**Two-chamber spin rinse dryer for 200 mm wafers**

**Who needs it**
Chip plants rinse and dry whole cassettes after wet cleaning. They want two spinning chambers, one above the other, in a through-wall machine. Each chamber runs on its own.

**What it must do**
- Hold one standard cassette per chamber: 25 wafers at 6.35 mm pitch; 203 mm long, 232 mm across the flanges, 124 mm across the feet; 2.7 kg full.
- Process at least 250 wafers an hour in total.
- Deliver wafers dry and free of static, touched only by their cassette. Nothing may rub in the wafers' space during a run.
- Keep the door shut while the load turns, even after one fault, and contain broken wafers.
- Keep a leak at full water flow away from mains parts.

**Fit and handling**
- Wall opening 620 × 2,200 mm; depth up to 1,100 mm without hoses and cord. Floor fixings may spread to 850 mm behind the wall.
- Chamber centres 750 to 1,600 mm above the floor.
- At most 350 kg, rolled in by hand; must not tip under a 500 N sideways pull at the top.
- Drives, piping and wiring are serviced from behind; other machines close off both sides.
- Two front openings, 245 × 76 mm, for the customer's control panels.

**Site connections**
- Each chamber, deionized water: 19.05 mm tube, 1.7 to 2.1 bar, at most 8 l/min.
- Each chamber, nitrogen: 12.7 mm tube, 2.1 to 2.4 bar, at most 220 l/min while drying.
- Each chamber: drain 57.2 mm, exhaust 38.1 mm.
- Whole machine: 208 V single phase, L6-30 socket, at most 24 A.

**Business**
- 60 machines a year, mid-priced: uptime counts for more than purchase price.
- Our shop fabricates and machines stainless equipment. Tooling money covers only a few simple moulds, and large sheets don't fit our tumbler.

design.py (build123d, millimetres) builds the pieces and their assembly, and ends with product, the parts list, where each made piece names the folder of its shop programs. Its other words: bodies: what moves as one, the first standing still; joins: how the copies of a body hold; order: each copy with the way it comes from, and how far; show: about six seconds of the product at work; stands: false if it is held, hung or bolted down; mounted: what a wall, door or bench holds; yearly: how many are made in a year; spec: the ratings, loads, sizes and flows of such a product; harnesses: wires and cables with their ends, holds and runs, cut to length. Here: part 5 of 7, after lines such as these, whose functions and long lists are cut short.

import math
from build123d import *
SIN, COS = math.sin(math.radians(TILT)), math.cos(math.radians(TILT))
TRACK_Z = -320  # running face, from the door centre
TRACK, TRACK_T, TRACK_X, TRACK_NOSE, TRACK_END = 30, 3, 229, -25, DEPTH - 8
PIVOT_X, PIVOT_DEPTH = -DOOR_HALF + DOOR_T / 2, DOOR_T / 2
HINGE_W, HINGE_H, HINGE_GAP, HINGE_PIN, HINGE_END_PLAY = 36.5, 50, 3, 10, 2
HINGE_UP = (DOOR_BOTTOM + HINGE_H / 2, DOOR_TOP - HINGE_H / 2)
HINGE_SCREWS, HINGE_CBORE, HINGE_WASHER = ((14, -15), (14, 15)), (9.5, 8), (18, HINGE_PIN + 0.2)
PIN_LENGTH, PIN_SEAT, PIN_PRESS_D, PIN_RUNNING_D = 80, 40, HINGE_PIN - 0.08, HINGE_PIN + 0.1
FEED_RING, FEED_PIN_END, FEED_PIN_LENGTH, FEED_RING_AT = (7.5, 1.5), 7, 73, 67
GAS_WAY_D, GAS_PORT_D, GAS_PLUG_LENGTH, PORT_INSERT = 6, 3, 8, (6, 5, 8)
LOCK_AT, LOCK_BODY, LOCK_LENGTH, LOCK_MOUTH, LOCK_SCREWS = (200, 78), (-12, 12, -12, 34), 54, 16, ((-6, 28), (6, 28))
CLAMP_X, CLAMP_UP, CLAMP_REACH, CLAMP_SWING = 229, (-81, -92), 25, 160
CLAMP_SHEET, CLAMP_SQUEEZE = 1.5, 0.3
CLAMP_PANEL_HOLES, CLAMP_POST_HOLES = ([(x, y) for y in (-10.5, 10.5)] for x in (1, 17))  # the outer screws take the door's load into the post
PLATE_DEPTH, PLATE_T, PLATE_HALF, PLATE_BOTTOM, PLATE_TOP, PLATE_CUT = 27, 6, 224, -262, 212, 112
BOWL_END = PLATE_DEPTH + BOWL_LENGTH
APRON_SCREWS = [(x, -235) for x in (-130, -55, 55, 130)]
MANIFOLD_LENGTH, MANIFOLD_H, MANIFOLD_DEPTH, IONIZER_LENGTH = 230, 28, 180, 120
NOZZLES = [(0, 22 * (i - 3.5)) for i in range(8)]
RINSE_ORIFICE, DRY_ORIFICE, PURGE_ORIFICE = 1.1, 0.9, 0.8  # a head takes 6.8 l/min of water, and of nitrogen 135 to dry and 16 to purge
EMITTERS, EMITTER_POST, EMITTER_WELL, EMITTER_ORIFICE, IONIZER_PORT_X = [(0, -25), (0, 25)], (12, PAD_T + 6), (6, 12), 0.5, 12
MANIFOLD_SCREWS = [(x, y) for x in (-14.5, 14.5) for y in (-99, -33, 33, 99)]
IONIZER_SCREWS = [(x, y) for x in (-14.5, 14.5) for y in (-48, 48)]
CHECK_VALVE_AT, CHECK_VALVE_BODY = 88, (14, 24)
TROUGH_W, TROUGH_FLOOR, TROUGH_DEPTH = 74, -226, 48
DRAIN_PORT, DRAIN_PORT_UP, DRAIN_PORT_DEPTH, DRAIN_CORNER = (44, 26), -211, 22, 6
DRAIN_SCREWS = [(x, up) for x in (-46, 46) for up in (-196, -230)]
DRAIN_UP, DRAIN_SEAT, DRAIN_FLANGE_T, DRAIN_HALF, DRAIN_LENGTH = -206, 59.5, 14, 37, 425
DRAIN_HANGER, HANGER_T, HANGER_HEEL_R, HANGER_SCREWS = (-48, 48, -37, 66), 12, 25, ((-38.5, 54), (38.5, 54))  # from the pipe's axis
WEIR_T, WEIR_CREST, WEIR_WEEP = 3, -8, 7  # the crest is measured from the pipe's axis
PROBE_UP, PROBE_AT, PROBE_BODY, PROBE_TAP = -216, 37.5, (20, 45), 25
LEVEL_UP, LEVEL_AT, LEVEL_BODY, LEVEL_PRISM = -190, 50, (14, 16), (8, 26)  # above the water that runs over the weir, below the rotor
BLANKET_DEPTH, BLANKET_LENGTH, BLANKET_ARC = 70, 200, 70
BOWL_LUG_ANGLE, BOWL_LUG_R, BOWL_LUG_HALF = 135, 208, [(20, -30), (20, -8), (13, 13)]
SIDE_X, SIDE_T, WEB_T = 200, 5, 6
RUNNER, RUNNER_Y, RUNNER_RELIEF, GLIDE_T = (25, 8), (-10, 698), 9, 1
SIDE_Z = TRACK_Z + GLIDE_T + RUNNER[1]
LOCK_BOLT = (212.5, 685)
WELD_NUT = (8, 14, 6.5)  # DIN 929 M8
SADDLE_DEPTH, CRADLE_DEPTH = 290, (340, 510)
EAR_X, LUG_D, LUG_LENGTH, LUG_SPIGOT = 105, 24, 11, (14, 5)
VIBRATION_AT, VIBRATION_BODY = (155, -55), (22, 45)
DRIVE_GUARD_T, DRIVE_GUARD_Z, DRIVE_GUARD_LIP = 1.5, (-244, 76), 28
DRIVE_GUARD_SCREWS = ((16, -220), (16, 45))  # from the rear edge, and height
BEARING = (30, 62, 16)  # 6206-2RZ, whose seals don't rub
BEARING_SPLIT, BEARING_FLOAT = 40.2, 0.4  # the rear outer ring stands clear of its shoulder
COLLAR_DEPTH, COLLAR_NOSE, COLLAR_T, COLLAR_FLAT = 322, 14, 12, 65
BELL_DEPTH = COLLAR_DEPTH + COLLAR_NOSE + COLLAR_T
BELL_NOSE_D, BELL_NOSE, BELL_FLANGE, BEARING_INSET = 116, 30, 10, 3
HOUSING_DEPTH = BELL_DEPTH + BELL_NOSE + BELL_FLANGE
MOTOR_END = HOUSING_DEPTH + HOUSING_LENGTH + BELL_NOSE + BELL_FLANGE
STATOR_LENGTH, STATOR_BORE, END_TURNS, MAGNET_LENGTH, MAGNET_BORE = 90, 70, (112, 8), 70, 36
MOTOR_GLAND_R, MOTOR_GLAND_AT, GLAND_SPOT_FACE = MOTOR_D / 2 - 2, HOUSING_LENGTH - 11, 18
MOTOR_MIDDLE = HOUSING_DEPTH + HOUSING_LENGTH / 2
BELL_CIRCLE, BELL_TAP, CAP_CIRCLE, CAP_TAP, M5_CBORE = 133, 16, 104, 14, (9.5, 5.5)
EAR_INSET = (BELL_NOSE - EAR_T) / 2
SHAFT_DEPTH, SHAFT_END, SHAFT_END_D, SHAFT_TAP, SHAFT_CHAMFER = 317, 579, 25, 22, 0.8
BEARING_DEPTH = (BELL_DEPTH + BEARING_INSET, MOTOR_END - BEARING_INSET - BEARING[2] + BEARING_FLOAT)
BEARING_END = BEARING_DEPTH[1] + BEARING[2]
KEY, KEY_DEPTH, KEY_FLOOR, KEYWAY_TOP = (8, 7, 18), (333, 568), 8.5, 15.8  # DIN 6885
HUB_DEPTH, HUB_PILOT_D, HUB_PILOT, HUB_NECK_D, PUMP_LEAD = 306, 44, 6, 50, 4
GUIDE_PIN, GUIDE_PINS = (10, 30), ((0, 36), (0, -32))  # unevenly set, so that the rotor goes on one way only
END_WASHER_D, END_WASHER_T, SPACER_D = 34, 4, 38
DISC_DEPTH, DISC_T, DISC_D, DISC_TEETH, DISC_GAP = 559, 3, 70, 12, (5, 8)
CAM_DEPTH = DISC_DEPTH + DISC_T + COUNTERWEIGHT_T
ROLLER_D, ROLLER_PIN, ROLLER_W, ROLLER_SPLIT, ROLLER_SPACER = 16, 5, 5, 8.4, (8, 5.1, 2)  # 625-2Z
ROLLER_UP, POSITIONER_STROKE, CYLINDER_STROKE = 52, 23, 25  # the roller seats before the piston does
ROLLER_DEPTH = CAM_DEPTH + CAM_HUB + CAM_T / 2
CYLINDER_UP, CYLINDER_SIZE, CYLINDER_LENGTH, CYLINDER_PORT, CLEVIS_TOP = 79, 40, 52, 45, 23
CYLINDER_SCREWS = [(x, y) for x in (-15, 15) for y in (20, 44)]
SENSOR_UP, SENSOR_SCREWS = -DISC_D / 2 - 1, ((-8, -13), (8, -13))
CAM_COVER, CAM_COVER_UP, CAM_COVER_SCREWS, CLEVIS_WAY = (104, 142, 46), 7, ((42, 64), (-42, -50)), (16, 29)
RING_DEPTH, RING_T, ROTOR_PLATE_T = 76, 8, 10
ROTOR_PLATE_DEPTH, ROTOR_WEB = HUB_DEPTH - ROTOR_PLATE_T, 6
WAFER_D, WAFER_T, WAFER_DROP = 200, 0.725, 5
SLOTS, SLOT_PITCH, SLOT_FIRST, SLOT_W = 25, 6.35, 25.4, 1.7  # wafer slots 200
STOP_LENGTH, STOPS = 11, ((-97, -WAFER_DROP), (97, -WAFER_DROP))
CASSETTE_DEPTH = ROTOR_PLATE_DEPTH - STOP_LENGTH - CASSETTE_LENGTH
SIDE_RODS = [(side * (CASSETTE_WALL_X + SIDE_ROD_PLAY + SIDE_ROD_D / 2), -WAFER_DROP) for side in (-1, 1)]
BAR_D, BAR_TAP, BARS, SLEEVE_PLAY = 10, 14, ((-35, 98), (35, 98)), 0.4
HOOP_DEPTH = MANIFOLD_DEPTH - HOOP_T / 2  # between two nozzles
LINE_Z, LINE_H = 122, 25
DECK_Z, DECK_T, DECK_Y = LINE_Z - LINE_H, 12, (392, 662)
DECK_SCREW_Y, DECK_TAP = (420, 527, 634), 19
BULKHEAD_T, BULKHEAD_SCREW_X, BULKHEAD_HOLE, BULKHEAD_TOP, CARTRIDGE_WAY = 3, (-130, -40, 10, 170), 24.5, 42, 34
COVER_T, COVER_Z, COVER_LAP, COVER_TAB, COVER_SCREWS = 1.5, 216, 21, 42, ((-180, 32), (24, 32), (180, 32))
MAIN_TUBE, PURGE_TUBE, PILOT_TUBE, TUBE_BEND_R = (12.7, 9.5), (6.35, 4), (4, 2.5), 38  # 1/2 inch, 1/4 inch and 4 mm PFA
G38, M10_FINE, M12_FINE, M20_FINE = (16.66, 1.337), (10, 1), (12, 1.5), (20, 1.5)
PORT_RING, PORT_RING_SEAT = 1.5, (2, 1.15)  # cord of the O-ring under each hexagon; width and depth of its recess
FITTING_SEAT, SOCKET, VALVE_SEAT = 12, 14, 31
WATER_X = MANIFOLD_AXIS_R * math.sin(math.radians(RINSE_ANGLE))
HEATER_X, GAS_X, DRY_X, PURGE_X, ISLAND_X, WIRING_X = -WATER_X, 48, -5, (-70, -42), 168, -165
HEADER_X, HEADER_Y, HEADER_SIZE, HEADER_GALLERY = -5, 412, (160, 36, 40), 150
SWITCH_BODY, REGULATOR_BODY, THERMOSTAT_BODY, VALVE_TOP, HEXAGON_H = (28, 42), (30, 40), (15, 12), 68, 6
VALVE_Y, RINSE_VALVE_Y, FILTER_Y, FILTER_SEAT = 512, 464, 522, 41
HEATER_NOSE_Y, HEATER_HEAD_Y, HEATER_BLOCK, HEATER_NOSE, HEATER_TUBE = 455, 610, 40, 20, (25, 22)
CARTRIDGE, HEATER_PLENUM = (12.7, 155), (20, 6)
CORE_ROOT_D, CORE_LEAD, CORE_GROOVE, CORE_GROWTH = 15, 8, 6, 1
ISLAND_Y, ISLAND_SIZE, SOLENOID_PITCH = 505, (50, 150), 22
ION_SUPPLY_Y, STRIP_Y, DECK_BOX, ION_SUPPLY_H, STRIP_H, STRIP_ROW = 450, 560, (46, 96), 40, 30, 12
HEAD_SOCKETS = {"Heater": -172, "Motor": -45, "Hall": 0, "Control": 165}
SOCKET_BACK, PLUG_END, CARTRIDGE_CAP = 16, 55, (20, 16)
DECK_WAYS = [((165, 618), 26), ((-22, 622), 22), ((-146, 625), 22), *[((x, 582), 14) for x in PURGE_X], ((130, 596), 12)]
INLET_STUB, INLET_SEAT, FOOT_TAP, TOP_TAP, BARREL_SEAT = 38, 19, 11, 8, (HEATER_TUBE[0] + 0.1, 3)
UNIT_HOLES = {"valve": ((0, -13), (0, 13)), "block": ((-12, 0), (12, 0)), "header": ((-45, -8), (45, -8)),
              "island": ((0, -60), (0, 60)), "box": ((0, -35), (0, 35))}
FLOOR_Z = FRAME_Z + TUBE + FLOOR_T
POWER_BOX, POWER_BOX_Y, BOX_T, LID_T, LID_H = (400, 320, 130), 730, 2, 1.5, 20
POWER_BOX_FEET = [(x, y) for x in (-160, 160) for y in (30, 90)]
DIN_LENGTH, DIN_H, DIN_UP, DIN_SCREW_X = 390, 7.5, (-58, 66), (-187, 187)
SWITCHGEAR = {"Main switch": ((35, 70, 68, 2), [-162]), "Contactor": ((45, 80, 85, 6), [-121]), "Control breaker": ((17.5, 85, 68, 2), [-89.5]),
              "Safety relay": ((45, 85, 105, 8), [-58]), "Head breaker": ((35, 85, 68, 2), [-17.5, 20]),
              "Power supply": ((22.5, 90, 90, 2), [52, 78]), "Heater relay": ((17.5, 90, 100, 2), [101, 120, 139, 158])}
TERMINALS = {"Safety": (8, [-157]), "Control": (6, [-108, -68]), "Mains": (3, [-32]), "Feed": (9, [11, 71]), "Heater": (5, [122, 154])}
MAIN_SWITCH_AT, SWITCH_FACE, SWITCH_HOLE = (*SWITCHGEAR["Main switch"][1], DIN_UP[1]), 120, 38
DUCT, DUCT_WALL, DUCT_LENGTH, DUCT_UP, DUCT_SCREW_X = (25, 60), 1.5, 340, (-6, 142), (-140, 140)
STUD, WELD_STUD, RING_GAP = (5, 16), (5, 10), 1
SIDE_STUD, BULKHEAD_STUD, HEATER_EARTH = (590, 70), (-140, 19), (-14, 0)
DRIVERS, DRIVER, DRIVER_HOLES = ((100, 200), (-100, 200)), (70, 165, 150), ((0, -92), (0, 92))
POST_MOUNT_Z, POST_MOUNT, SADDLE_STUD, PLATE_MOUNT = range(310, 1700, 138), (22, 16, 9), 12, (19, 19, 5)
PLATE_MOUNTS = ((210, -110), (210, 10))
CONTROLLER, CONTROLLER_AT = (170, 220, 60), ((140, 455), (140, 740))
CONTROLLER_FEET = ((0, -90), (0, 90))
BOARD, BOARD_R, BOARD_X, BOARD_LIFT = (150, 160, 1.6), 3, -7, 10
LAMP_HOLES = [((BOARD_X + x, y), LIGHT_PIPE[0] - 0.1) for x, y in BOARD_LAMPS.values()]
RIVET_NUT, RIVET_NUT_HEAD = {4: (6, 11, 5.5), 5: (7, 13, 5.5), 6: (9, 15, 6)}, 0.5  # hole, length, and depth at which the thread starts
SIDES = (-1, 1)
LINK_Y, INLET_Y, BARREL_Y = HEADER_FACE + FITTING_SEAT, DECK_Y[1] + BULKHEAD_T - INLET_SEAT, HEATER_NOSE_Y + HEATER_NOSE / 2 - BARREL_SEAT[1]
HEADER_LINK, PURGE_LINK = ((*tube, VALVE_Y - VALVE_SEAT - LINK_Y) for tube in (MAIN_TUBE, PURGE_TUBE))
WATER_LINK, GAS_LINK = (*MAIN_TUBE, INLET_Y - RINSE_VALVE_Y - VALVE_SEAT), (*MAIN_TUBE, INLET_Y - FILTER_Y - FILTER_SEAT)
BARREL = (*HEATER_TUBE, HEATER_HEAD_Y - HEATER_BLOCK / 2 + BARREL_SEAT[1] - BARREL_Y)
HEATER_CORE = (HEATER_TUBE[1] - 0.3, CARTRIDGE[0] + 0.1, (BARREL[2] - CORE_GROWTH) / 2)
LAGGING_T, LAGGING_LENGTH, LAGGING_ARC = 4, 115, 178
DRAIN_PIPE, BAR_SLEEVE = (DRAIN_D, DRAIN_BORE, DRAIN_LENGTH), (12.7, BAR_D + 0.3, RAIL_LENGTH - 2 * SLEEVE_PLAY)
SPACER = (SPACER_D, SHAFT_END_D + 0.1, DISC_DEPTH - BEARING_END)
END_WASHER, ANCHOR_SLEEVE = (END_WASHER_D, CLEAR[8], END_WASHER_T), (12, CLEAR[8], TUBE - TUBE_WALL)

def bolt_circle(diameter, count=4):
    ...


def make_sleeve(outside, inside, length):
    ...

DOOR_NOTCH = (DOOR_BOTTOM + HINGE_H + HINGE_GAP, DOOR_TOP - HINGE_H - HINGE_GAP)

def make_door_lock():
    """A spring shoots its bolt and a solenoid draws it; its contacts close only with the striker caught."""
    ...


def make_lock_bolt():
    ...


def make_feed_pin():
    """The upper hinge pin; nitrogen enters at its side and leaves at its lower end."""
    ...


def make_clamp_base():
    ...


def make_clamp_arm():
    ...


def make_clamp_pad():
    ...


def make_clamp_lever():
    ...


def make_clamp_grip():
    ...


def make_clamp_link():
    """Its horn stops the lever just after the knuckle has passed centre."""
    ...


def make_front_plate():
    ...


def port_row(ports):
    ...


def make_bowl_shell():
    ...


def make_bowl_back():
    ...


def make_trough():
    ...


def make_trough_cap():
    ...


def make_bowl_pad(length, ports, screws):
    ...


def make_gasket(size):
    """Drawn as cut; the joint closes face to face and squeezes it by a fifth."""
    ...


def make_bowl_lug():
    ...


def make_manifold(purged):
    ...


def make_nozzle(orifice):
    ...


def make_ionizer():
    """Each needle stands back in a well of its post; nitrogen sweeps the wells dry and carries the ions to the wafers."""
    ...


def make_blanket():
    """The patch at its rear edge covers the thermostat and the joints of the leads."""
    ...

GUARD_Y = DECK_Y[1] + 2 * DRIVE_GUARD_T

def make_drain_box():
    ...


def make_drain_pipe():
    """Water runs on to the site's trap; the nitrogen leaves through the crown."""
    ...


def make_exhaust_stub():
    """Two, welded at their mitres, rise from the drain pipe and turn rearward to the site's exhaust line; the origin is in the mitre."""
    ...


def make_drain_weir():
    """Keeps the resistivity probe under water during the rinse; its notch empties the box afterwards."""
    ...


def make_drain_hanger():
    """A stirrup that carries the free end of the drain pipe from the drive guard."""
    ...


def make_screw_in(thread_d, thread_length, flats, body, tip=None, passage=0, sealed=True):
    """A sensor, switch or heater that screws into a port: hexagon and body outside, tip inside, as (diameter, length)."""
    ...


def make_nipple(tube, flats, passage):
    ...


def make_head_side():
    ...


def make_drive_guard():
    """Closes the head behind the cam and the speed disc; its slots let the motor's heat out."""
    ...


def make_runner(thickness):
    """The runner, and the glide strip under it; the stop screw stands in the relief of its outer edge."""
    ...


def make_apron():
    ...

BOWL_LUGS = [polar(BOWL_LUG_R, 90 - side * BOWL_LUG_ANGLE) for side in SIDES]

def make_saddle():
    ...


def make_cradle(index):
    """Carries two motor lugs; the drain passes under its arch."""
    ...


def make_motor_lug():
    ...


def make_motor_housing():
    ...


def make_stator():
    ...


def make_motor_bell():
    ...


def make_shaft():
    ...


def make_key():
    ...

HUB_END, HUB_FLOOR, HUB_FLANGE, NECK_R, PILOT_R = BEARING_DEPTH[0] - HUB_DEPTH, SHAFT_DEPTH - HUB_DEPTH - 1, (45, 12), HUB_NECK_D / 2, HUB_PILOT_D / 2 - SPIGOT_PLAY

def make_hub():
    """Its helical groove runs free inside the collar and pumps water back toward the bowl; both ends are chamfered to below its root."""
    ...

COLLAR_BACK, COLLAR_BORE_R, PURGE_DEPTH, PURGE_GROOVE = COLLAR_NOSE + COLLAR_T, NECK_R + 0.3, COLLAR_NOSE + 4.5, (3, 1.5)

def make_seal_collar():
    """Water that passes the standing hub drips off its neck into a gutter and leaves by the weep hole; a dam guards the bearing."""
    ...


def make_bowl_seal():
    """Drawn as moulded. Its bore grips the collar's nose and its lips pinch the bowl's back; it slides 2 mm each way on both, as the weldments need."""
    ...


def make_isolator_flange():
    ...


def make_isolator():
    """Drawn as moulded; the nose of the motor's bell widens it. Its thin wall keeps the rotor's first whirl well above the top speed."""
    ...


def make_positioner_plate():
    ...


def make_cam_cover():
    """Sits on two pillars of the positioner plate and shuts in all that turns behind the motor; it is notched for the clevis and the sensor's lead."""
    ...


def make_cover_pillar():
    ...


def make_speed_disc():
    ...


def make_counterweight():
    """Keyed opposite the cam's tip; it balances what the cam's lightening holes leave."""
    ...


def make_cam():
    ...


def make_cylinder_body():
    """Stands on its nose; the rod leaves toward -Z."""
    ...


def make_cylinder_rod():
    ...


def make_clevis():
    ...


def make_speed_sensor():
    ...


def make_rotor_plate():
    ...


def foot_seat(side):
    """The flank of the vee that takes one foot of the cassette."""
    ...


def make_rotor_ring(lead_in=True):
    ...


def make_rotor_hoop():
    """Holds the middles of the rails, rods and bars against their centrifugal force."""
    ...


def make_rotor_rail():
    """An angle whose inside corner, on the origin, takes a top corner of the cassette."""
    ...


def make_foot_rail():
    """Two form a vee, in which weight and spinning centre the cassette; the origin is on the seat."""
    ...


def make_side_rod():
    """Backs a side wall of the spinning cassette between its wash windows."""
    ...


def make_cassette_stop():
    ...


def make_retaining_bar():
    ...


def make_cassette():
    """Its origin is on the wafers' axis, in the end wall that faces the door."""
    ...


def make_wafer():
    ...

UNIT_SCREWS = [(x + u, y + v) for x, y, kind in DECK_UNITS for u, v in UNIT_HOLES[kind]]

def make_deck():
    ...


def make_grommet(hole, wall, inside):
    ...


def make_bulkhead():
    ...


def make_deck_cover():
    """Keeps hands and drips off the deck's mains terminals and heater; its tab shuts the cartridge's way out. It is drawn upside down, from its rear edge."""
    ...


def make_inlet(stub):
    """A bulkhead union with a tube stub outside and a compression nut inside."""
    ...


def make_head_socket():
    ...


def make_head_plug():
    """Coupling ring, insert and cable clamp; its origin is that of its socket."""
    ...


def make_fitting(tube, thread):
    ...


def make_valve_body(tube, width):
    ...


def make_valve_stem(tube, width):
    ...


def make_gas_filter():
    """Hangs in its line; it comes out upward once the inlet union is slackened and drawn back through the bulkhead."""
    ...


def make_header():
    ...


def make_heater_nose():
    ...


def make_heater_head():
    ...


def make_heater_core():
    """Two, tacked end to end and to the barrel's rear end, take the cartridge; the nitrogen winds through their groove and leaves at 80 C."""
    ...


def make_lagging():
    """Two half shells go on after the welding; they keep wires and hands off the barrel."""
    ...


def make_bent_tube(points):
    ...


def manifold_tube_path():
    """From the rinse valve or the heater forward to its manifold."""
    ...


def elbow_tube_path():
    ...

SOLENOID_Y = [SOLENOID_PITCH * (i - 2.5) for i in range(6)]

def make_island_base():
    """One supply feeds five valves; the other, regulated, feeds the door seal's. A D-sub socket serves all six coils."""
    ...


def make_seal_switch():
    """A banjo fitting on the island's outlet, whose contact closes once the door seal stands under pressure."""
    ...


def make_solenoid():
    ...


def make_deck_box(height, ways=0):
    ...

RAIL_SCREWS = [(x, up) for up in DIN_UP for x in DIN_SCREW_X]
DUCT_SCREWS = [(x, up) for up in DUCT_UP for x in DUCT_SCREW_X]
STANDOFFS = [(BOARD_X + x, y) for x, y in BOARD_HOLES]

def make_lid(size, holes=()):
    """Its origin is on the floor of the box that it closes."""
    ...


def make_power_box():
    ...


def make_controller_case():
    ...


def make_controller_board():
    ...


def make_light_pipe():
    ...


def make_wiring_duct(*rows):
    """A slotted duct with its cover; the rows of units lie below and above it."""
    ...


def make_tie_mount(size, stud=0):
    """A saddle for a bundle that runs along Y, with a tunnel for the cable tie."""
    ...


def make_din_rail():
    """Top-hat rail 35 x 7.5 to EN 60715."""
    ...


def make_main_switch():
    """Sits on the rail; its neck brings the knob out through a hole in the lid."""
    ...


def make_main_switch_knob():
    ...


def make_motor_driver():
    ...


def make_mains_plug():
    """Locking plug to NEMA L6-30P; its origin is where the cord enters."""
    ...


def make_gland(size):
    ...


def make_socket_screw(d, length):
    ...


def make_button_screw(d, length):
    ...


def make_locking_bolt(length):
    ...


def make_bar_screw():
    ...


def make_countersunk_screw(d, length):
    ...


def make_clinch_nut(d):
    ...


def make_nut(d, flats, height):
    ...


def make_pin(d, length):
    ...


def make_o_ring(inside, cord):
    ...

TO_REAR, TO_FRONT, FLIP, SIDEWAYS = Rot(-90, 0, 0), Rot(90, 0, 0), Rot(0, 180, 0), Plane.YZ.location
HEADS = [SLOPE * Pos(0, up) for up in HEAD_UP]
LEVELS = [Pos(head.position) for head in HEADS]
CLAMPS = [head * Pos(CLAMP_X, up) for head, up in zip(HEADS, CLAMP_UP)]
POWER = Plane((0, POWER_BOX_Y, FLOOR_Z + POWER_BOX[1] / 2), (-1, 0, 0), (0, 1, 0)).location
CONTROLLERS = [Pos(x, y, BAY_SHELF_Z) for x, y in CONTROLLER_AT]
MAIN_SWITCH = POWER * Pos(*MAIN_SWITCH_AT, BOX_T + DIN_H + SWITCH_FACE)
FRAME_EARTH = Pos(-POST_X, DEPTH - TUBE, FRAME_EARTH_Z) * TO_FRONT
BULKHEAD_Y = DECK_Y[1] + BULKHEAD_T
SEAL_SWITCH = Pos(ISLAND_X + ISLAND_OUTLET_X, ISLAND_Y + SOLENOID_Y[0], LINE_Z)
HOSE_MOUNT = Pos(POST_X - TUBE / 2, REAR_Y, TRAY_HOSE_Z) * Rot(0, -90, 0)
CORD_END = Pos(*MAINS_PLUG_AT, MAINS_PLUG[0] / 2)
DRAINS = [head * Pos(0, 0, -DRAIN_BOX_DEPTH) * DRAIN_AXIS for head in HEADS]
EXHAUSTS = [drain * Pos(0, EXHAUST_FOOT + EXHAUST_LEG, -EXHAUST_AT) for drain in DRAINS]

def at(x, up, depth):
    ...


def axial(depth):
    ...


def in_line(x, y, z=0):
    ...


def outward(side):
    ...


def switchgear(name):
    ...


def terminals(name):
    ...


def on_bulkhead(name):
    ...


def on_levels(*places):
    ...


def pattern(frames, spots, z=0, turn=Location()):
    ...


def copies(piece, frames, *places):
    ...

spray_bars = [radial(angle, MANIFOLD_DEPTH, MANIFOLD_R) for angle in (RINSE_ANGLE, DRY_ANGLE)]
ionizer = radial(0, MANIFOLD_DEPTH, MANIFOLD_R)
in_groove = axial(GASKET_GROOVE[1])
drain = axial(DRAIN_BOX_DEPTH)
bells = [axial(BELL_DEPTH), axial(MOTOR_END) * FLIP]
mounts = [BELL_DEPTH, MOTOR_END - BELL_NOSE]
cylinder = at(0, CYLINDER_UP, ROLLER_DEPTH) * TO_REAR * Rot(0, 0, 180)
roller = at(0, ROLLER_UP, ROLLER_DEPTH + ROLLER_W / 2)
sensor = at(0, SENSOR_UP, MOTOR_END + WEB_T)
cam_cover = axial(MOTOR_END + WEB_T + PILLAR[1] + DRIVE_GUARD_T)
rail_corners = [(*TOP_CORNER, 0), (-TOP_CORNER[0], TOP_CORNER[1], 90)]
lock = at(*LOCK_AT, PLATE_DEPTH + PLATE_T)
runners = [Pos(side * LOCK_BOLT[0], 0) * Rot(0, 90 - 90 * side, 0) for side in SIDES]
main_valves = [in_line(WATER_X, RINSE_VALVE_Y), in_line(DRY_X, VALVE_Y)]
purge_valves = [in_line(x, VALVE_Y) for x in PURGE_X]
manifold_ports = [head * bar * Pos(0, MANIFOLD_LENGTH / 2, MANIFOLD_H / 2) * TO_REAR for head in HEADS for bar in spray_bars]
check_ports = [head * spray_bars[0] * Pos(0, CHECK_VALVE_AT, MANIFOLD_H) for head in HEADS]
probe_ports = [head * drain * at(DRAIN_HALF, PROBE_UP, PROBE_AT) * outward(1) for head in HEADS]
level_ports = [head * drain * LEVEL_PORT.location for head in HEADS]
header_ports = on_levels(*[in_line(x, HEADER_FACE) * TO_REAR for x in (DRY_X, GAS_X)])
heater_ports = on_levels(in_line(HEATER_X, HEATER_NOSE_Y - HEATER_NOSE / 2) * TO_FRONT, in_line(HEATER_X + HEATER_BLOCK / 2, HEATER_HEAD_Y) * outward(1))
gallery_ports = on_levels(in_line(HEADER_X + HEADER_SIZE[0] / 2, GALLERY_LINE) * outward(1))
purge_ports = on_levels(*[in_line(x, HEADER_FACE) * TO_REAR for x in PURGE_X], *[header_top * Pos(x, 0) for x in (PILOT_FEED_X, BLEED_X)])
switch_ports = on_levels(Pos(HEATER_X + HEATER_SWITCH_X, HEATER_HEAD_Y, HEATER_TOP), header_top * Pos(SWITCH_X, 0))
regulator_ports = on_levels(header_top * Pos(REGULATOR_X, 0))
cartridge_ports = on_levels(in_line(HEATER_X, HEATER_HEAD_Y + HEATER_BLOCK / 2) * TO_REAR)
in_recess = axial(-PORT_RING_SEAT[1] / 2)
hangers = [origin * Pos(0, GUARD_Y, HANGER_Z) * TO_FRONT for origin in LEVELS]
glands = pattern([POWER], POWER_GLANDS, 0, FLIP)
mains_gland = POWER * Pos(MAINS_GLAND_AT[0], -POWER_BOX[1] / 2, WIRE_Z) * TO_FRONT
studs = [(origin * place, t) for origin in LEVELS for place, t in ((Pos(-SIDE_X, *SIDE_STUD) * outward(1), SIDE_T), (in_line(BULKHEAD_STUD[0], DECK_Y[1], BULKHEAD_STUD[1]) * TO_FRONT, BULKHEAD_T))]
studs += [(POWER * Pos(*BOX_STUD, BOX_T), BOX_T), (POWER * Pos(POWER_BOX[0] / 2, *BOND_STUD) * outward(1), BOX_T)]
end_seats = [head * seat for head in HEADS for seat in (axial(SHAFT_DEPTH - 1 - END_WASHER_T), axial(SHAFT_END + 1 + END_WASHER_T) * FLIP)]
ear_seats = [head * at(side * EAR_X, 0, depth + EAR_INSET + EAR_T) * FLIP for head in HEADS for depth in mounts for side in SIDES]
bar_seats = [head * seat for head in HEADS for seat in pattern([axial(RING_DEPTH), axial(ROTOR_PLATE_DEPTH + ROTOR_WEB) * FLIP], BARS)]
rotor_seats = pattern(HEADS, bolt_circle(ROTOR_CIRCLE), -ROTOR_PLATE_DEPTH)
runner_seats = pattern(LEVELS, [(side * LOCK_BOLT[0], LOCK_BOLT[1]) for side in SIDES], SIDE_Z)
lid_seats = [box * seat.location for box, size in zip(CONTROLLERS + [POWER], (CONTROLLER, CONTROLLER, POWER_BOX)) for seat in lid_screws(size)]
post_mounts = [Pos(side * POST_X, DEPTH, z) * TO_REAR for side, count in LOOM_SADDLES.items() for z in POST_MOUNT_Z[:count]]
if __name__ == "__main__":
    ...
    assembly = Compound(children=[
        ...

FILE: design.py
        *copies(make_feed_pin(), HEADS, at(PIVOT_X, HINGE_UP[1] + FEED_PIN_END, PIVOT_DEPTH) * TO_REAR),  # Feed pin
        *copies(make_sleeve(*HINGE_WASHER, HINGE_GAP), HEADS, at(PIVOT_X, DOOR_NOTCH[0], PIVOT_DEPTH) * TO_REAR),  # Thrust washer
        *copies(make_sleeve(HINGE_WASHER[0], PIN_PRESS_D, HINGE_GAP - HINGE_END_PLAY), HEADS, at(PIVOT_X, DOOR_NOTCH[1] + HINGE_GAP, PIVOT_DEPTH) * TO_REAR),  # Top washer
        *copies(make_socket_screw(5, 25), HEADS, *pattern([Pos(PIVOT_X, up) for up in HINGE_UP], HINGE_SCREWS, -HINGE_CBORE[1])),  # Hinge screw
        *copies(make_sleeve(*PORT_INSERT), HEADS, at(PIVOT_X, HINGE_UP[1], PLATE_DEPTH) * FLIP),  # Port insert
        *copies(make_nipple(PILOT_TUBE, 9, PILOT_TUBE[1]), HEADS, at(PIVOT_X, HINGE_UP[1], PLATE_DEPTH) * FLIP),  # Gas nipple
        *copies(make_nipple(PURGE_TUBE, 10, PURGE_ORIFICE), HEADS, at(0, COLLAR_FLAT, COLLAR_DEPTH + PURGE_DEPTH) * TO_REAR),  # Purge nipple
        *copies(make_door_lock(), HEADS, lock),  # Door lock
        *copies(make_lock_bolt(), HEADS, lock),  # Lock bolt
        *copies(make_socket_screw(4, 60), HEADS, *pattern([lock], LOCK_SCREWS, -LOCK_LENGTH, FLIP)),  # Lock screw

        *copies(make_clamp_base(), CLAMPS),  # Clamp base
        *copies(make_clamp_arm(), CLAMPS),  # Clamp arm
        *copies(make_clamp_pad(), CLAMPS, Pos(-CLAMP_REACH, 0)),  # Clamp pad
        *copies(make_clamp_lever(), CLAMPS),  # Clamp lever
        *copies(make_clamp_grip(), CLAMPS, Pos(22, 0, 25) * outward(1)),  # Clamp grip
        *copies(make_clamp_link(), CLAMPS),  # Clamp link
        *copies(make_button_screw(4, 12), pattern(CLAMPS, CLAMP_PANEL_HOLES, CLAMP_SHEET)),  # Clamp screw
        *copies(make_button_screw(4, 25), pattern(CLAMPS, CLAMP_POST_HOLES, CLAMP_SHEET)),  # Clamp post screw

        *copies(make_front_plate(), HEADS, axial(PLATE_DEPTH)),  # Front plate
        *copies(make_bowl_shell(), HEADS, axial(PLATE_DEPTH)),  # Bowl shell
        *copies(make_bowl_back(), HEADS, axial(BOWL_END)),  # Bowl back
        *copies(make_trough(), HEADS, at(0, TROUGH_FLOOR, TROUGH_DEPTH)),  # Trough
        *copies(make_trough_cap(), HEADS, at(0, TROUGH_FLOOR, TROUGH_DEPTH)),  # Trough cap
        *copies(make_bowl_lug(), HEADS, *[Rot(0, 0, -side * BOWL_LUG_ANGLE) * at(0, BOWL_LUG_R, SADDLE_DEPTH) for side in SIDES]),  # Bowl lug
        *copies(make_bowl_pad(MANIFOLD_LENGTH, NOZZLES, MANIFOLD_SCREWS), HEADS, *spray_bars),  # Manifold pad
        *copies(make_bowl_pad(IONIZER_LENGTH, EMITTERS, IONIZER_SCREWS), HEADS, ionizer),  # Ionizer pad
        *copies(make_gasket(port_row(NOZZLES)), HEADS, *[bar * in_groove for bar in spray_bars]),  # Manifold gasket
        *copies(make_gasket(port_row(EMITTERS)), HEADS, ionizer * in_groove),  # Ionizer gasket
        *copies(make_manifold(True), HEADS, spray_bars[0]),  # Rinse manifold
        *copies(make_manifold(False), HEADS, spray_bars[1]),  # Drying manifold
        *copies(make_nozzle(RINSE_ORIFICE), HEADS, *pattern(spray_bars[:1], NOZZLES)),  # Rinse nozzle
        *copies(make_nozzle(DRY_ORIFICE), HEADS, *pattern(spray_bars[1:], NOZZLES)),  # Drying nozzle
        *copies(make_socket_screw(4, 35), HEADS, *pattern(spray_bars, MANIFOLD_SCREWS, MANIFOLD_H), *pattern([ionizer], IONIZER_SCREWS, MANIFOLD_H)),  # Manifold screw
        *copies(make_screw_in(10, 8, 17, CHECK_VALVE_BODY, passage=4), check_ports),  # Check valve
        *copies(make_ionizer(), HEADS, ionizer),  # Ionizer
        *copies(make_blanket(), HEADS, *[Rot(0, 0, angle) * axial(BLANKET_DEPTH) for angle in (0, 180)]),  # Blanket heater
        *copies(make_gasket(DRAIN_PORT), HEADS, drain * Pos(0, DRAIN_PORT_UP) * in_groove),  # Drain gasket
        *copies(make_drain_box(), HEADS, drain),  # Drain box
        *copies(make_socket_screw(5, 20), HEADS, *pattern([drain], DRAIN_SCREWS, -DRAIN_FLANGE_T, FLIP)),  # Drain screw
        *copies(make_drain_pipe(), DRAINS),  # Drain pipe
        *copies(make_exhaust_stub(), EXHAUSTS, TO_REAR * Rot(0, 0, 180), Location()),  # Exhaust stub
        *copies(make_drain_weir(), DRAINS, axial(WEIR_T)),  # Drain weir
        *copies(make_screw_in(20, 12, 27, PROBE_BODY, (12, 45)), probe_ports),  # Resistivity probe
        *copies(make_screw_in(10, 10, 17, LEVEL_BODY, LEVEL_PRISM), level_ports),  # Level switch

        *copies(make_head_side(), LEVELS, *[Pos(x, 0) * SIDEWAYS for x in (-SIDE_X, SIDE_X + SIDE_T)]),  # Head side
        *copies(make_runner(RUNNER[1]), on_levels(Pos(0, 0, SIDE_Z - RUNNER[1] / 2)), *runners),  # Runner
        *copies(make_runner(GLIDE_T), on_levels(Pos(0, 0, TRACK_Z + GLIDE_T / 2)), *runners),  # Glide strip
        *copies(make_apron(), HEADS, axial(PLATE_DEPTH + PLATE_T)),  # Apron
        *copies(make_saddle(), HEADS, axial(SADDLE_DEPTH)),  # Saddle
        *copies(make_cradle(0), HEADS, axial(CRADLE_DEPTH[0])),  # Front cradle
        *copies(make_cradle(1), HEADS, axial(CRADLE_DEPTH[1])),  # Rear cradle
        *copies(make_motor_lug(), HEADS, *[at(side * EAR_X, 0, depth + WEB_T) for depth in CRADLE_DEPTH for side in SIDES]),  # Motor lug
        *copies(make_screw_in(8, WEB_T, 22, VIBRATION_BODY, sealed=False), HEADS, at(*VIBRATION_AT, CRADLE_DEPTH[0] + WEB_T) * FLIP),  # Vibration switch
        *copies(make_countersunk_screw(6, 12), pattern(HEADS, APRON_SCREWS, -PLATE_DEPTH)),  # Apron screw
        *copies(make_socket_screw(6, 12), pattern(HEADS, BOWL_LUGS, WEB_T - SADDLE_DEPTH)),  # Saddle screw
        *copies(make_drive_guard(), LEVELS, Pos(0, GUARD_Y) * TO_FRONT),  # Drive guard
        *copies(make_button_screw(4, 6), LEVELS, *[Pos(side * (SIDE_X + SIDE_T + DRIVE_GUARD_T), GUARD_Y - y, z) * outward(side) for side in SIDES for y, z in DRIVE_GUARD_SCREWS]),  # Guard screw
        *copies(make_drain_hanger(), hangers),  # Drain hanger
        *copies(make_clinch_nut(5), pattern(hangers, HANGER_SCREWS, DRIVE_GUARD_T)),  # Hanger nut
        *copies(make_socket_screw(5, 16), pattern(hangers, HANGER_SCREWS, -HANGER_T, FLIP)),  # Hanger screw
        *copies(make_locking_bolt(25), runner_seats),  # Locking bolt
        *copies(make_nut(*WELD_NUT), LEVELS, *[Pos(side * LOCK_BOLT[0], LOCK_BOLT[1], TRACK_Z - TRACK_T) * FLIP for side in SIDES]),  # Locking nut

        *copies(make_motor_housing(), HEADS, axial(HOUSING_DEPTH)),  # Motor housing
        *copies(make_stator(), HEADS, axial(MOTOR_MIDDLE - STATOR_LENGTH / 2)),  # Motor stator
        *copies(make_sleeve(68.6, MAGNET_BORE, MAGNET_LENGTH), HEADS, axial(MOTOR_MIDDLE - MAGNET_LENGTH / 2)),  # Motor magnet
        *copies(make_gland(12), HEADS, at(0, MOTOR_GLAND_R, HOUSING_DEPTH + MOTOR_GLAND_AT) * TO_REAR),  # Motor gland
        *copies(make_motor_bell(), HEADS, *bells),  # Motor bell
        *copies(make_socket_screw(5, 16), HEADS, *pattern(bells, bolt_circle(BELL_CIRCLE), -BELL_NOSE - M5_CBORE[1])),  # Bell screw
        *copies(make_shaft(), HEADS, axial(SHAFT_DEPTH)),  # Shaft
        *copies(make_sleeve(BEARING_SPLIT, BEARING[0], -BEARING[2]), HEADS, *[axial(depth + BEARING[2]) for depth in BEARING_DEPTH]),  # Bearing inner
        *copies(make_sleeve(BEARING[1], BEARING_SPLIT + 0.6, -BEARING[2]), HEADS, *[axial(depth + BEARING[2]) for depth in BEARING_DEPTH]),  # Bearing outer
        *copies(make_sleeve(61, 51, MOTOR_END - BEARING_END), HEADS, axial(BEARING_END)),  # Preload washer
        *copies(make_isolator(), HEADS, *map(axial, mounts)),  # Isolator
        *copies(make_isolator_flange(), HEADS, *[axial(depth + EAR_INSET) for depth in mounts]),  # Isolator flange
        *copies(make_locking_bolt(25), ear_seats),  # Motor bolt
        *copies(make_seal_collar(), HEADS, axial(COLLAR_DEPTH)),  # Seal collar
        *copies(make_socket_screw(5, 16), pattern(HEADS, bolt_circle(CAP_CIRCLE), COLLAR_T - BELL_DEPTH - M5_CBORE[1])),  # Collar screw
        *copies(make_bowl_seal(), HEADS, axial(BOWL_END)),  # Bowl seal
        *copies(make_key(), HEADS, *[at(0, KEY_FLOOR, depth) * TO_REAR for depth in KEY_DEPTH]),  # Shaft key
        *copies(make_hub(), HEADS, axial(HUB_DEPTH)),  # Hub
        *copies(make_pin(*GUIDE_PIN), pattern(HEADS, GUIDE_PINS, -HUB_DEPTH - HUB_FLANGE[1])),  # Guide pin
        *copies(make_sleeve(*END_WASHER), HEADS, axial(SHAFT_DEPTH - 1 - END_WASHER_T), axial(SHAFT_END + 1)),  # End washer
        *copies(make_locking_bolt(20), end_seats),  # End screw
        *copies(make_sleeve(*SPACER), HEADS, axial(BEARING_END)),  # Shaft spacer
        *copies(make_speed_disc(), HEADS, axial(DISC_DEPTH)),  # Speed disc
        *copies(make_counterweight(), HEADS, axial(DISC_DEPTH + DISC_T)),  # Counterweight
        *copies(make_cam(), HEADS, axial(CAM_DEPTH)),  # Cam
        *copies(make_positioner_plate(), HEADS, axial(MOTOR_END)),  # Positioner plate
        *copies(make_socket_screw(5, 16), pattern(HEADS, bolt_circle(CAP_CIRCLE), -MOTOR_END - WEB_T, FLIP)),  # Positioner screw
        *copies(make_cylinder_body(), HEADS, cylinder),  # Cylinder body
        *copies(make_cylinder_rod(), HEADS, cylinder),  # Cylinder rod
        *copies(make_socket_screw(4, 12), HEADS, *pattern([at(0, CYLINDER_UP, MOTOR_END)], CYLINDER_SCREWS)),  # Cylinder screw
        *copies(make_clevis(), HEADS, at(0, ROLLER_UP, ROLLER_DEPTH) * TO_REAR),  # Clevis
        *copies(make_sleeve(ROLLER_D, ROLLER_SPLIT + 0.2, -ROLLER_W), HEADS, roller),  # Cam roller
        *copies(make_sleeve(ROLLER_SPLIT, ROLLER_PIN, -ROLLER_W), HEADS, roller),  # Roller inner
        *copies(make_sleeve(*ROLLER_SPACER), HEADS, roller, roller * axial(-ROLLER_W - ROLLER_SPACER[2])),  # Roller spacer
        *copies(make_pin(ROLLER_PIN, 16), HEADS, at(0, ROLLER_UP, ROLLER_DEPTH + 8)),  # Roller pin
        *copies(make_speed_sensor(), HEADS, sensor),  # Speed sensor
        *copies(make_socket_screw(3, 16), HEADS, *pattern([sensor], SENSOR_SCREWS, -11, FLIP)),  # Sensor screw
        *copies(make_cam_cover(), HEADS, cam_cover * Pos(0, CAM_COVER_UP)),  # Cam cover
        *copies(make_cover_pillar(), HEADS, *pattern([axial(MOTOR_END + WEB_T)], CAM_COVER_SCREWS, 0, FLIP)),  # Cover pillar
        *copies(make_button_screw(4, 8), HEADS, *pattern([cam_cover], CAM_COVER_SCREWS, 0, FLIP)),  # Cam cover screw

        *copies(make_rotor_plate(), HEADS, axial(ROTOR_PLATE_DEPTH)),  # Rotor plate
        *copies(make_rotor_ring(), HEADS, axial(RING_DEPTH)),  # Rotor ring
        *copies(make_rotor_hoop(), HEADS, axial(HOOP_DEPTH)),  # Rotor hoop
        *copies(make_rotor_rail(), HEADS, *[at(x, up, RING_DEPTH + RING_T) * Rot(0, 0, turn) for x, up, turn in rail_corners]),  # Rotor rail
        *copies(make_foot_rail(), HEADS, *[axial(RING_DEPTH + RING_T) * foot_seat(side) * Rot(0, 0, 180) for side in SIDES]),  # Foot rail
        *copies(make_side_rod(), pattern(HEADS, SIDE_RODS, -RING_DEPTH - RING_T)),  # Side rod
        *copies(make_cassette_stop(), pattern(HEADS, STOPS, -ROTOR_PLATE_DEPTH)),  # Cassette stop
        *copies(make_retaining_bar(), pattern(HEADS, BARS, -RING_DEPTH - RING_T)),  # Retaining bar
        *copies(make_sleeve(*BAR_SLEEVE), pattern(HEADS, BARS, -RING_DEPTH - RING_T - SLEEVE_PLAY)),  # Bar sleeve
        *copies(make_bar_screw(), bar_seats),  # Bar screw
        *copies(make_locking_bolt(20), rotor_seats),  # Rotor bolt
        *copies(make_cassette(), HEADS, at(0, -WAFER_DROP, CASSETTE_DEPTH)),  # Cassette
        *copies(make_wafer(), HEADS, *[at(0, -WAFER_DROP, CASSETTE_DEPTH + SLOT_FIRST + i * SLOT_PITCH + SLOT_W / 2) for i in range(SLOTS)]),  # Wafer

        *copies(make_deck(), LEVELS, Pos(0, DECK_Y[0], DECK_Z)),  # Deck
        *copies(make_grommet(DECK_WAYS[-1][1], DECK_T, PILOT_TUBE[0]), LEVELS, Pos(*DECK_WAYS[-1][0], DECK_Z)),  # Hose grommet
        *copies(make_socket_screw(4, 20), LEVELS, *[Pos(side * (SIDE_X + SIDE_T), y, DECK_Z - DECK_T / 2) * outward(side) for side in SIDES for y in DECK_SCREW_Y]),  # Deck screw
        *copies(make_socket_screw(4, 20), pattern(LEVELS, UNIT_SCREWS, DECK_Z - DECK_T, FLIP)),  # Unit screw
        *copies(make_bulkhead(), LEVELS, in_line(0, BULKHEAD_Y) * TO_FRONT),  # Bulkhead
        *copies(make_socket_screw(4, 16), LEVELS, *[Pos(x, BULKHEAD_Y, DECK_Z - DECK_T / 2) * TO_REAR for x in BULKHEAD_SCREW_X]),  # Bulkhead screw
        *copies(make_deck_cover(), LEVELS, Pos(0, BULKHEAD_Y + COVER_T, COVER_Z) * Rot(180, 0, 0)),  # Deck cover
        *copies(make_button_screw(4, 6), LEVELS, *[in_line(x, BULKHEAD_Y + COVER_T, z) * TO_REAR for x, z in COVER_SCREWS]),  # Cover screw
        *copies(make_inlet(19.05), LEVELS, in_line(WATER_X, BULKHEAD_Y) * TO_REAR),  # Water inlet
        *copies(make_inlet(12.7), LEVELS, in_line(GAS_X, BULKHEAD_Y) * TO_REAR),  # Gas inlet
        *copies(make_head_socket(), LEVELS, on_bulkhead("Heater")),  # Heater socket
        *copies(make_head_socket(), LEVELS, on_bulkhead("Motor")),  # Motor socket
        *copies(make_head_socket(), LEVELS, on_bulkhead("Hall")),  # Hall socket
        *copies(make_head_socket(), LEVELS, on_bulkhead("Control")),  # Control socket
        *copies(make_head_plug(), LEVELS, on_bulkhead("Heater")),  # Heater plug
        *copies(make_head_plug(), LEVELS, on_bulkhead("Motor")),  # Motor plug
        *copies(make_head_plug(), LEVELS, on_bulkhead("Hall")),  # Hall plug
        *copies(make_head_plug(), LEVELS, on_bulkhead("Control")),  # Control plug
        *copies(make_nut(24, 30, 6), LEVELS, *[in_line(x, DECK_Y[1]) * TO_FRONT for x in (WATER_X, GAS_X, *HEAD_SOCKETS.values())]),  # Bulkhead nut
        *copies(make_valve_body(MAIN_TUBE, 40), LEVELS, *main_valves),  # Process valve
        *copies(make_valve_stem(MAIN_TUBE, 40), LEVELS, *main_valves),  # Process valve stem
        *copies(make_valve_body(PURGE_TUBE, 26), LEVELS, *purge_valves),  # Purge valve
        *copies(make_valve_stem(PURGE_TUBE, 26), LEVELS, *purge_valves),  # Purge valve stem
        *copies(make_gas_filter(), LEVELS, in_line(GAS_X, FILTER_Y)),  # Gas filter
        *copies(make_header(), LEVELS, in_line(HEADER_X, HEADER_Y)),  # Gas header
        *copies(make_screw_in(G38[0], 9, 24, None), gallery_ports),  # Header plug
        *copies(make_screw_in(10, 8, 17, SWITCH_BODY), switch_ports),  # Pressure switch
        *copies(make_screw_in(10, 8, 17, REGULATOR_BODY, passage=4), regulator_ports),  # Seal regulator
        *copies(make_fitting(MAIN_TUBE, G38), manifold_ports),  # Manifold fitting
        *copies(make_fitting(MAIN_TUBE, G38), header_ports),  # Header fitting
        *copies(make_fitting(MAIN_TUBE, G38), heater_ports),  # Heater fitting
        *copies(make_fitting(PURGE_TUBE, M10_FINE), purge_ports),  # Purge fitting
        *copies(make_o_ring(round(G38[0]), PORT_RING), manifold_ports + header_ports + heater_ports + gallery_ports, in_recess),  # Fitting ring
        *copies(make_o_ring(M10_FINE[0], PORT_RING), purge_ports + switch_ports + regulator_ports + check_ports + level_ports, in_recess),  # Small port ring
        *copies(make_o_ring(M20_FINE[0], PORT_RING), cartridge_ports + probe_ports, in_recess),  # Large port ring
        *copies(make_sleeve(*HEADER_LINK), LEVELS, *[in_line(x, LINK_Y) * TO_FRONT for x in (DRY_X, GAS_X)]),  # Header tube
        *copies(make_sleeve(*PURGE_LINK), LEVELS, *[in_line(x, LINK_Y) * TO_FRONT for x in PURGE_X]),  # Purge tube
        *copies(make_sleeve(*WATER_LINK), LEVELS, in_line(WATER_X, INLET_Y) * TO_REAR),  # Water tube
        *copies(make_sleeve(*GAS_LINK), LEVELS, in_line(GAS_X, INLET_Y) * TO_REAR),  # Gas tube
        *copies(make_bent_tube(manifold_tube_path()), LEVELS, *[in_line(x, RINSE_VALVE_Y - VALVE_SEAT) for x in (WATER_X, HEATER_X)]),  # Manifold tube
        *copies(make_bent_tube(elbow_tube_path()), LEVELS, in_line(DRY_X, VALVE_Y + VALVE_SEAT)),  # Elbow tube
        *copies(make_heater_nose(), LEVELS, in_line(HEATER_X, HEATER_NOSE_Y)),  # Heater nose
        *copies(make_sleeve(*BARREL), LEVELS, in_line(HEATER_X, BARREL_Y) * TO_FRONT),  # Heater barrel
        *copies(make_lagging(), LEVELS, *[in_line(HEATER_X, BARREL_Y + (BARREL[2] - LAGGING_LENGTH) / 2) * TO_FRONT * Rot(0, 0, angle) for angle in (0, 180)]),  # Heater lagging
        *copies(make_heater_core(), LEVELS, *[in_line(HEATER_X, BARREL_Y + CORE_GROWTH) * TO_FRONT * axial(run) * Rot(0, 0, -360 * run / CORE_LEAD) for run in (0, HEATER_CORE[2])]),  # Heater core
        *copies(make_heater_head(), LEVELS, in_line(HEATER_X, HEATER_HEAD_Y)),  # Heater head

        *copies(make_screw_in(20, 10, 27, CARTRIDGE_CAP, CARTRIDGE), cartridge_ports),  # Heater cartridge
        *copies(make_screw_in(4, 5, 16, THERMOSTAT_BODY, sealed=False), LEVELS, in_line(HEATER_X, HEATER_NOSE_Y, 20)),  # Heater thermostat
        *copies(make_island_base(), LEVELS, in_line(ISLAND_X, ISLAND_Y)),  # Island base
        *copies(make_solenoid(), LEVELS, *[in_line(ISLAND_X + 7, ISLAND_Y + y) for y in SOLENOID_Y]),  # Solenoid
        *copies(make_seal_switch(), LEVELS, SEAL_SWITCH),  # Seal switch
        *copies(make_deck_box(ION_SUPPLY_H), LEVELS, in_line(WIRING_X, ION_SUPPLY_Y)),  # Ionizer supply
        *copies(make_deck_box(STRIP_H, 8), LEVELS, in_line(WIRING_X, STRIP_Y)),  # Terminal strip

        POWER * make_power_box(),  # Power box-1
        POWER * make_lid(POWER_BOX, [(MAIN_SWITCH_AT, SWITCH_HOLE)]),  # Power box lid-1
        *copies(make_button_screw(5, 8), pattern([Pos(0, POWER_BOX_Y)], POWER_BOX_FEET, FLOOR_Z + BOX_T)),  # Power box screw
        *copies(make_din_rail(), [POWER * Pos(0, up, BOX_T) for up in DIN_UP]),  # DIN rail
        *copies(make_button_screw(4, 6), pattern([POWER], RAIL_SCREWS, BOX_T + 1)),  # Rail screw
        *switchgear("Contactor"),  # Contactor
        *switchgear("Control breaker"),  # Control breaker
        *switchgear("Safety relay"),  # Safety relay
        *switchgear("Head breaker"),  # Head breaker
        *switchgear("Power supply"),  # Power supply
        *switchgear("Heater relay"),  # Heater relay
        *terminals("Safety"),  # Safety terminals
        *terminals("Control"),  # Control terminals
        *terminals("Mains"),  # Mains terminals
        *terminals("Feed"),  # Feed terminals
        *terminals("Heater"),  # Heater terminals
        MAIN_SWITCH * axial(SWITCH_FACE) * make_main_switch(),  # Main switch-1
        MAIN_SWITCH * make_main_switch_knob(),  # Main switch knob-1
        mains_gland * make_gland(25),  # Mains gland-1
        mains_gland * axial(BOX_T) * FLIP * make_nut(25, 32, 5),  # Mains gland nut-1
        CORD_END * outward(-1) * make_mains_plug(),  # Mains plug-1
        *copies(make_gland(16), glands),  # Gland
        *copies(make_nut(16, 22, 5), glands, axial(BOX_T) * FLIP),  # Gland nut
        *copies(make_motor_driver(), [Pos(x, y, FLOOR_Z) for x, y in DRIVERS]),  # Motor driver
        *copies(make_button_screw(5, 8), pattern([Pos(x, y) for x, y in DRIVERS], DRIVER_HOLES, FLOOR_Z + 3)),  # Driver screw
        POWER * Pos(0, DUCT_UP[0], BOX_T) * make_wiring_duct(TERMINALS, SWITCHGEAR),  # Lower duct-1
        POWER * Pos(0, DUCT_UP[1], BOX_T) * make_wiring_duct(SWITCHGEAR, {}),  # Upper duct-1
        *copies(make_button_screw(4, 6), pattern([POWER], DUCT_SCREWS, BOX_T + DUCT_WALL)),  # Duct screw
        *copies(make_pin(*STUD), [face * axial(t) for face, t in studs]),  # Earth stud
        FRAME_EARTH * make_pin(*WELD_STUD),  # Frame stud-1
        *copies(make_nut(STUD[0], 8, 4.7), [face for face, _ in studs] + [FRAME_EARTH], axial(-RING_GAP)),  # Earth nut
        *copies(make_button_screw(4, 6), pattern([origin * in_line(HEATER_X, HEATER_HEAD_Y) for origin in LEVELS], [HEATER_EARTH], HEATER_BLOCK / 2), axial(-RING_GAP)),  # Earth screw
        *copies(make_tie_mount(POST_MOUNT, 5), post_mounts),  # Post mount
        *copies(make_tie_mount(PLATE_MOUNT), pattern(HEADS, PLATE_MOUNTS, -PLATE_DEPTH - PLATE_T, FLIP) + [HOSE_MOUNT]),  # Plate mount
        *copies(make_controller_case(), CONTROLLERS),  # Controller case
        *copies(make_lid(CONTROLLER, LAMP_HOLES), CONTROLLERS),  # Controller lid
        *copies(make_light_pipe(), pattern(CONTROLLERS, [place for place, _ in LAMP_HOLES], CONTROLLER[2] + LID_T)),  # Light pipe
        *copies(make_button_screw(4, 8), pattern(CONTROLLERS, CONTROLLER_FEET, BOX_T)),  # Controller screw
        *copies(make_sleeve(4.2, 3, -BOARD_LIFT), pattern(CONTROLLERS, STANDOFFS)),  # Standoff
        *copies(make_controller_board(), CONTROLLERS, Pos(BOARD_X, 0, BOARD_LIFT)),  # Controller board
        *copies(make_button_screw(3, 6), pattern(CONTROLLERS, STANDOFFS, BOARD_LIFT + BOARD[2])),  # Board screw
        *copies(make_button_screw(4, 6), lid_seats),  # Lid screw
        *copies(make_clinch_nut(4), [seat * axial(LID_T + BOX_T) for seat in lid_seats] + pattern([POWER], RAIL_SCREWS + DUCT_SCREWS), FLIP),  # Box nut
    ])


# The product

WHITE, BRUSHED, POLISHED, MILKY = "#f2efdc plastic", "stainless steel", "polished stainless steel", "#e4e8e6 plastic"
STAINLESS, WETTED = "stainless steel 304", "stainless steel 316L"
UP, DOWN, LEFT, RIGHT, FRONT, REAR = (0, 0, 1), (0, 0, -1), (-1, 0, 0), (1, 0, 0), (0, -1, 0), (0, 1, 0)
OUT, IN, UP_SLOPE, DOWN_SLOPE = (0, -COS, SIN), (0, COS, -SIN), (0, SIN, COS), (0, -SIN, -COS)
HEAD_NAMES = ("lower", "upper")


def made(material, finish, *names, **more):
    return {name: {"folder": name.lower().replace(" ", "_"), "material": material, "finish": finish, **more} for name in names}


def standard(size, *names, finish=BRUSHED, material="stainless steel 316"):
    return {name: {"bought": size, "finish": finish, "material": material} for name in names}


def bought(what, material, finish, grams, *threads, **more):
    return {"bought": what, "material": material, "finish": finish, "grams": grams, **({"threads": list(threads)} if threads else {}), **more}


def male(d, pitch, length, start=0):
    return {"male": True, "d": d, "pitch": pitch, "from": [0, 0, start], "to": [0, 0, start - length]}


def female(d, pitch, length, start=(0, 0, 0), way=UP):
    return {"male": False, "d": d, "pitch": pitch, "from": list(start), "to": list(Vector(start) + Vector(way) * length)}


def washer_screw(what, d, pitch, length, washer, grams):
    return bought(what, "stainless steel 316", BRUSHED, grams, male(d, pitch, length - washer[1]))


def rivet_nut(d, pitch, grams):
    _, length, plain = RIVET_NUT[d]
    return bought(f"knurled blind rivet nut M{d}, small countersunk head, grip to 3.5", STAINLESS, BRUSHED, grams, female(d, pitch, length - plain, (0, 0, -length)))


def foot_threads(kind):
    return [female(4, 0.7, FOOT_TAP, (x, y, -LINE_H)) for x, y in UNIT_HOLES[kind]]


def batch(name, count, index=0):
    """The index-th run of count copies of a piece."""
    return [f"{name}-{index * count + i + 1}" for i in range(count)]


def put(names, way=None, travel=60):
    names = [names] if isinstance(names, str) else names
    return {"put": names, "from": list(way), "travel": travel} if way else {"put": names}


def put_by(names, *moves):
    return {**put(names), "path": [list(Vector(way) * length) for way, length in moves]}


def group(name, *steps):
    return {"group": name, "steps": list(steps)}


def joined(how, first, *others):
    return [[other, first, how] for other in others]


def spot(place):
    return list(place.position)


def normal(place):
    return list(Plane(place).z_dir)


CASTER = "swivel caster, 75 mm nylon wheel with polyurethane tread, 200 kg"
TOGGLE = "horizontal toggle clamp, stainless, 270 N, with rubber pad"
POWER_ON = "pushbutton switch 22 mm, green, momentary, normally open, 24 V 1 A"
START = "illuminated pushbutton switch 22 mm, green, momentary, normally open, 24 V 1 A"
INTERLOCK = "guard-locking interlock switch, 1000 N, spring-locked, solenoid release 24 V 3 W, key release at the rear, two safety contacts in series"
STOP = "pushbutton switch 22 mm, white, momentary, normally closed, 24 V 1 A"
MUSHROOM = "emergency stop switch 22 mm, twist release, two normally closed contacts, 24 V 3 A"
MOTOR = "frameless brushless motor 120 x 90, 208 V 750 W, 3.6 N m, 2000 rpm, with Hall sensors and thermostat"
CYLINDER = "compact air cylinder 32 x 25, spring return, non-rotating rod"
PROCESS_VALVE = "air-piloted PFA valve with actuator, 1/2 inch, normally closed"
PURGE_VALVE = "air-piloted PFA valve with actuator, 1/4 inch, normally closed"
ISLAND = "pilot island with six 3/2 solenoid valves, 24 V 1 W each"
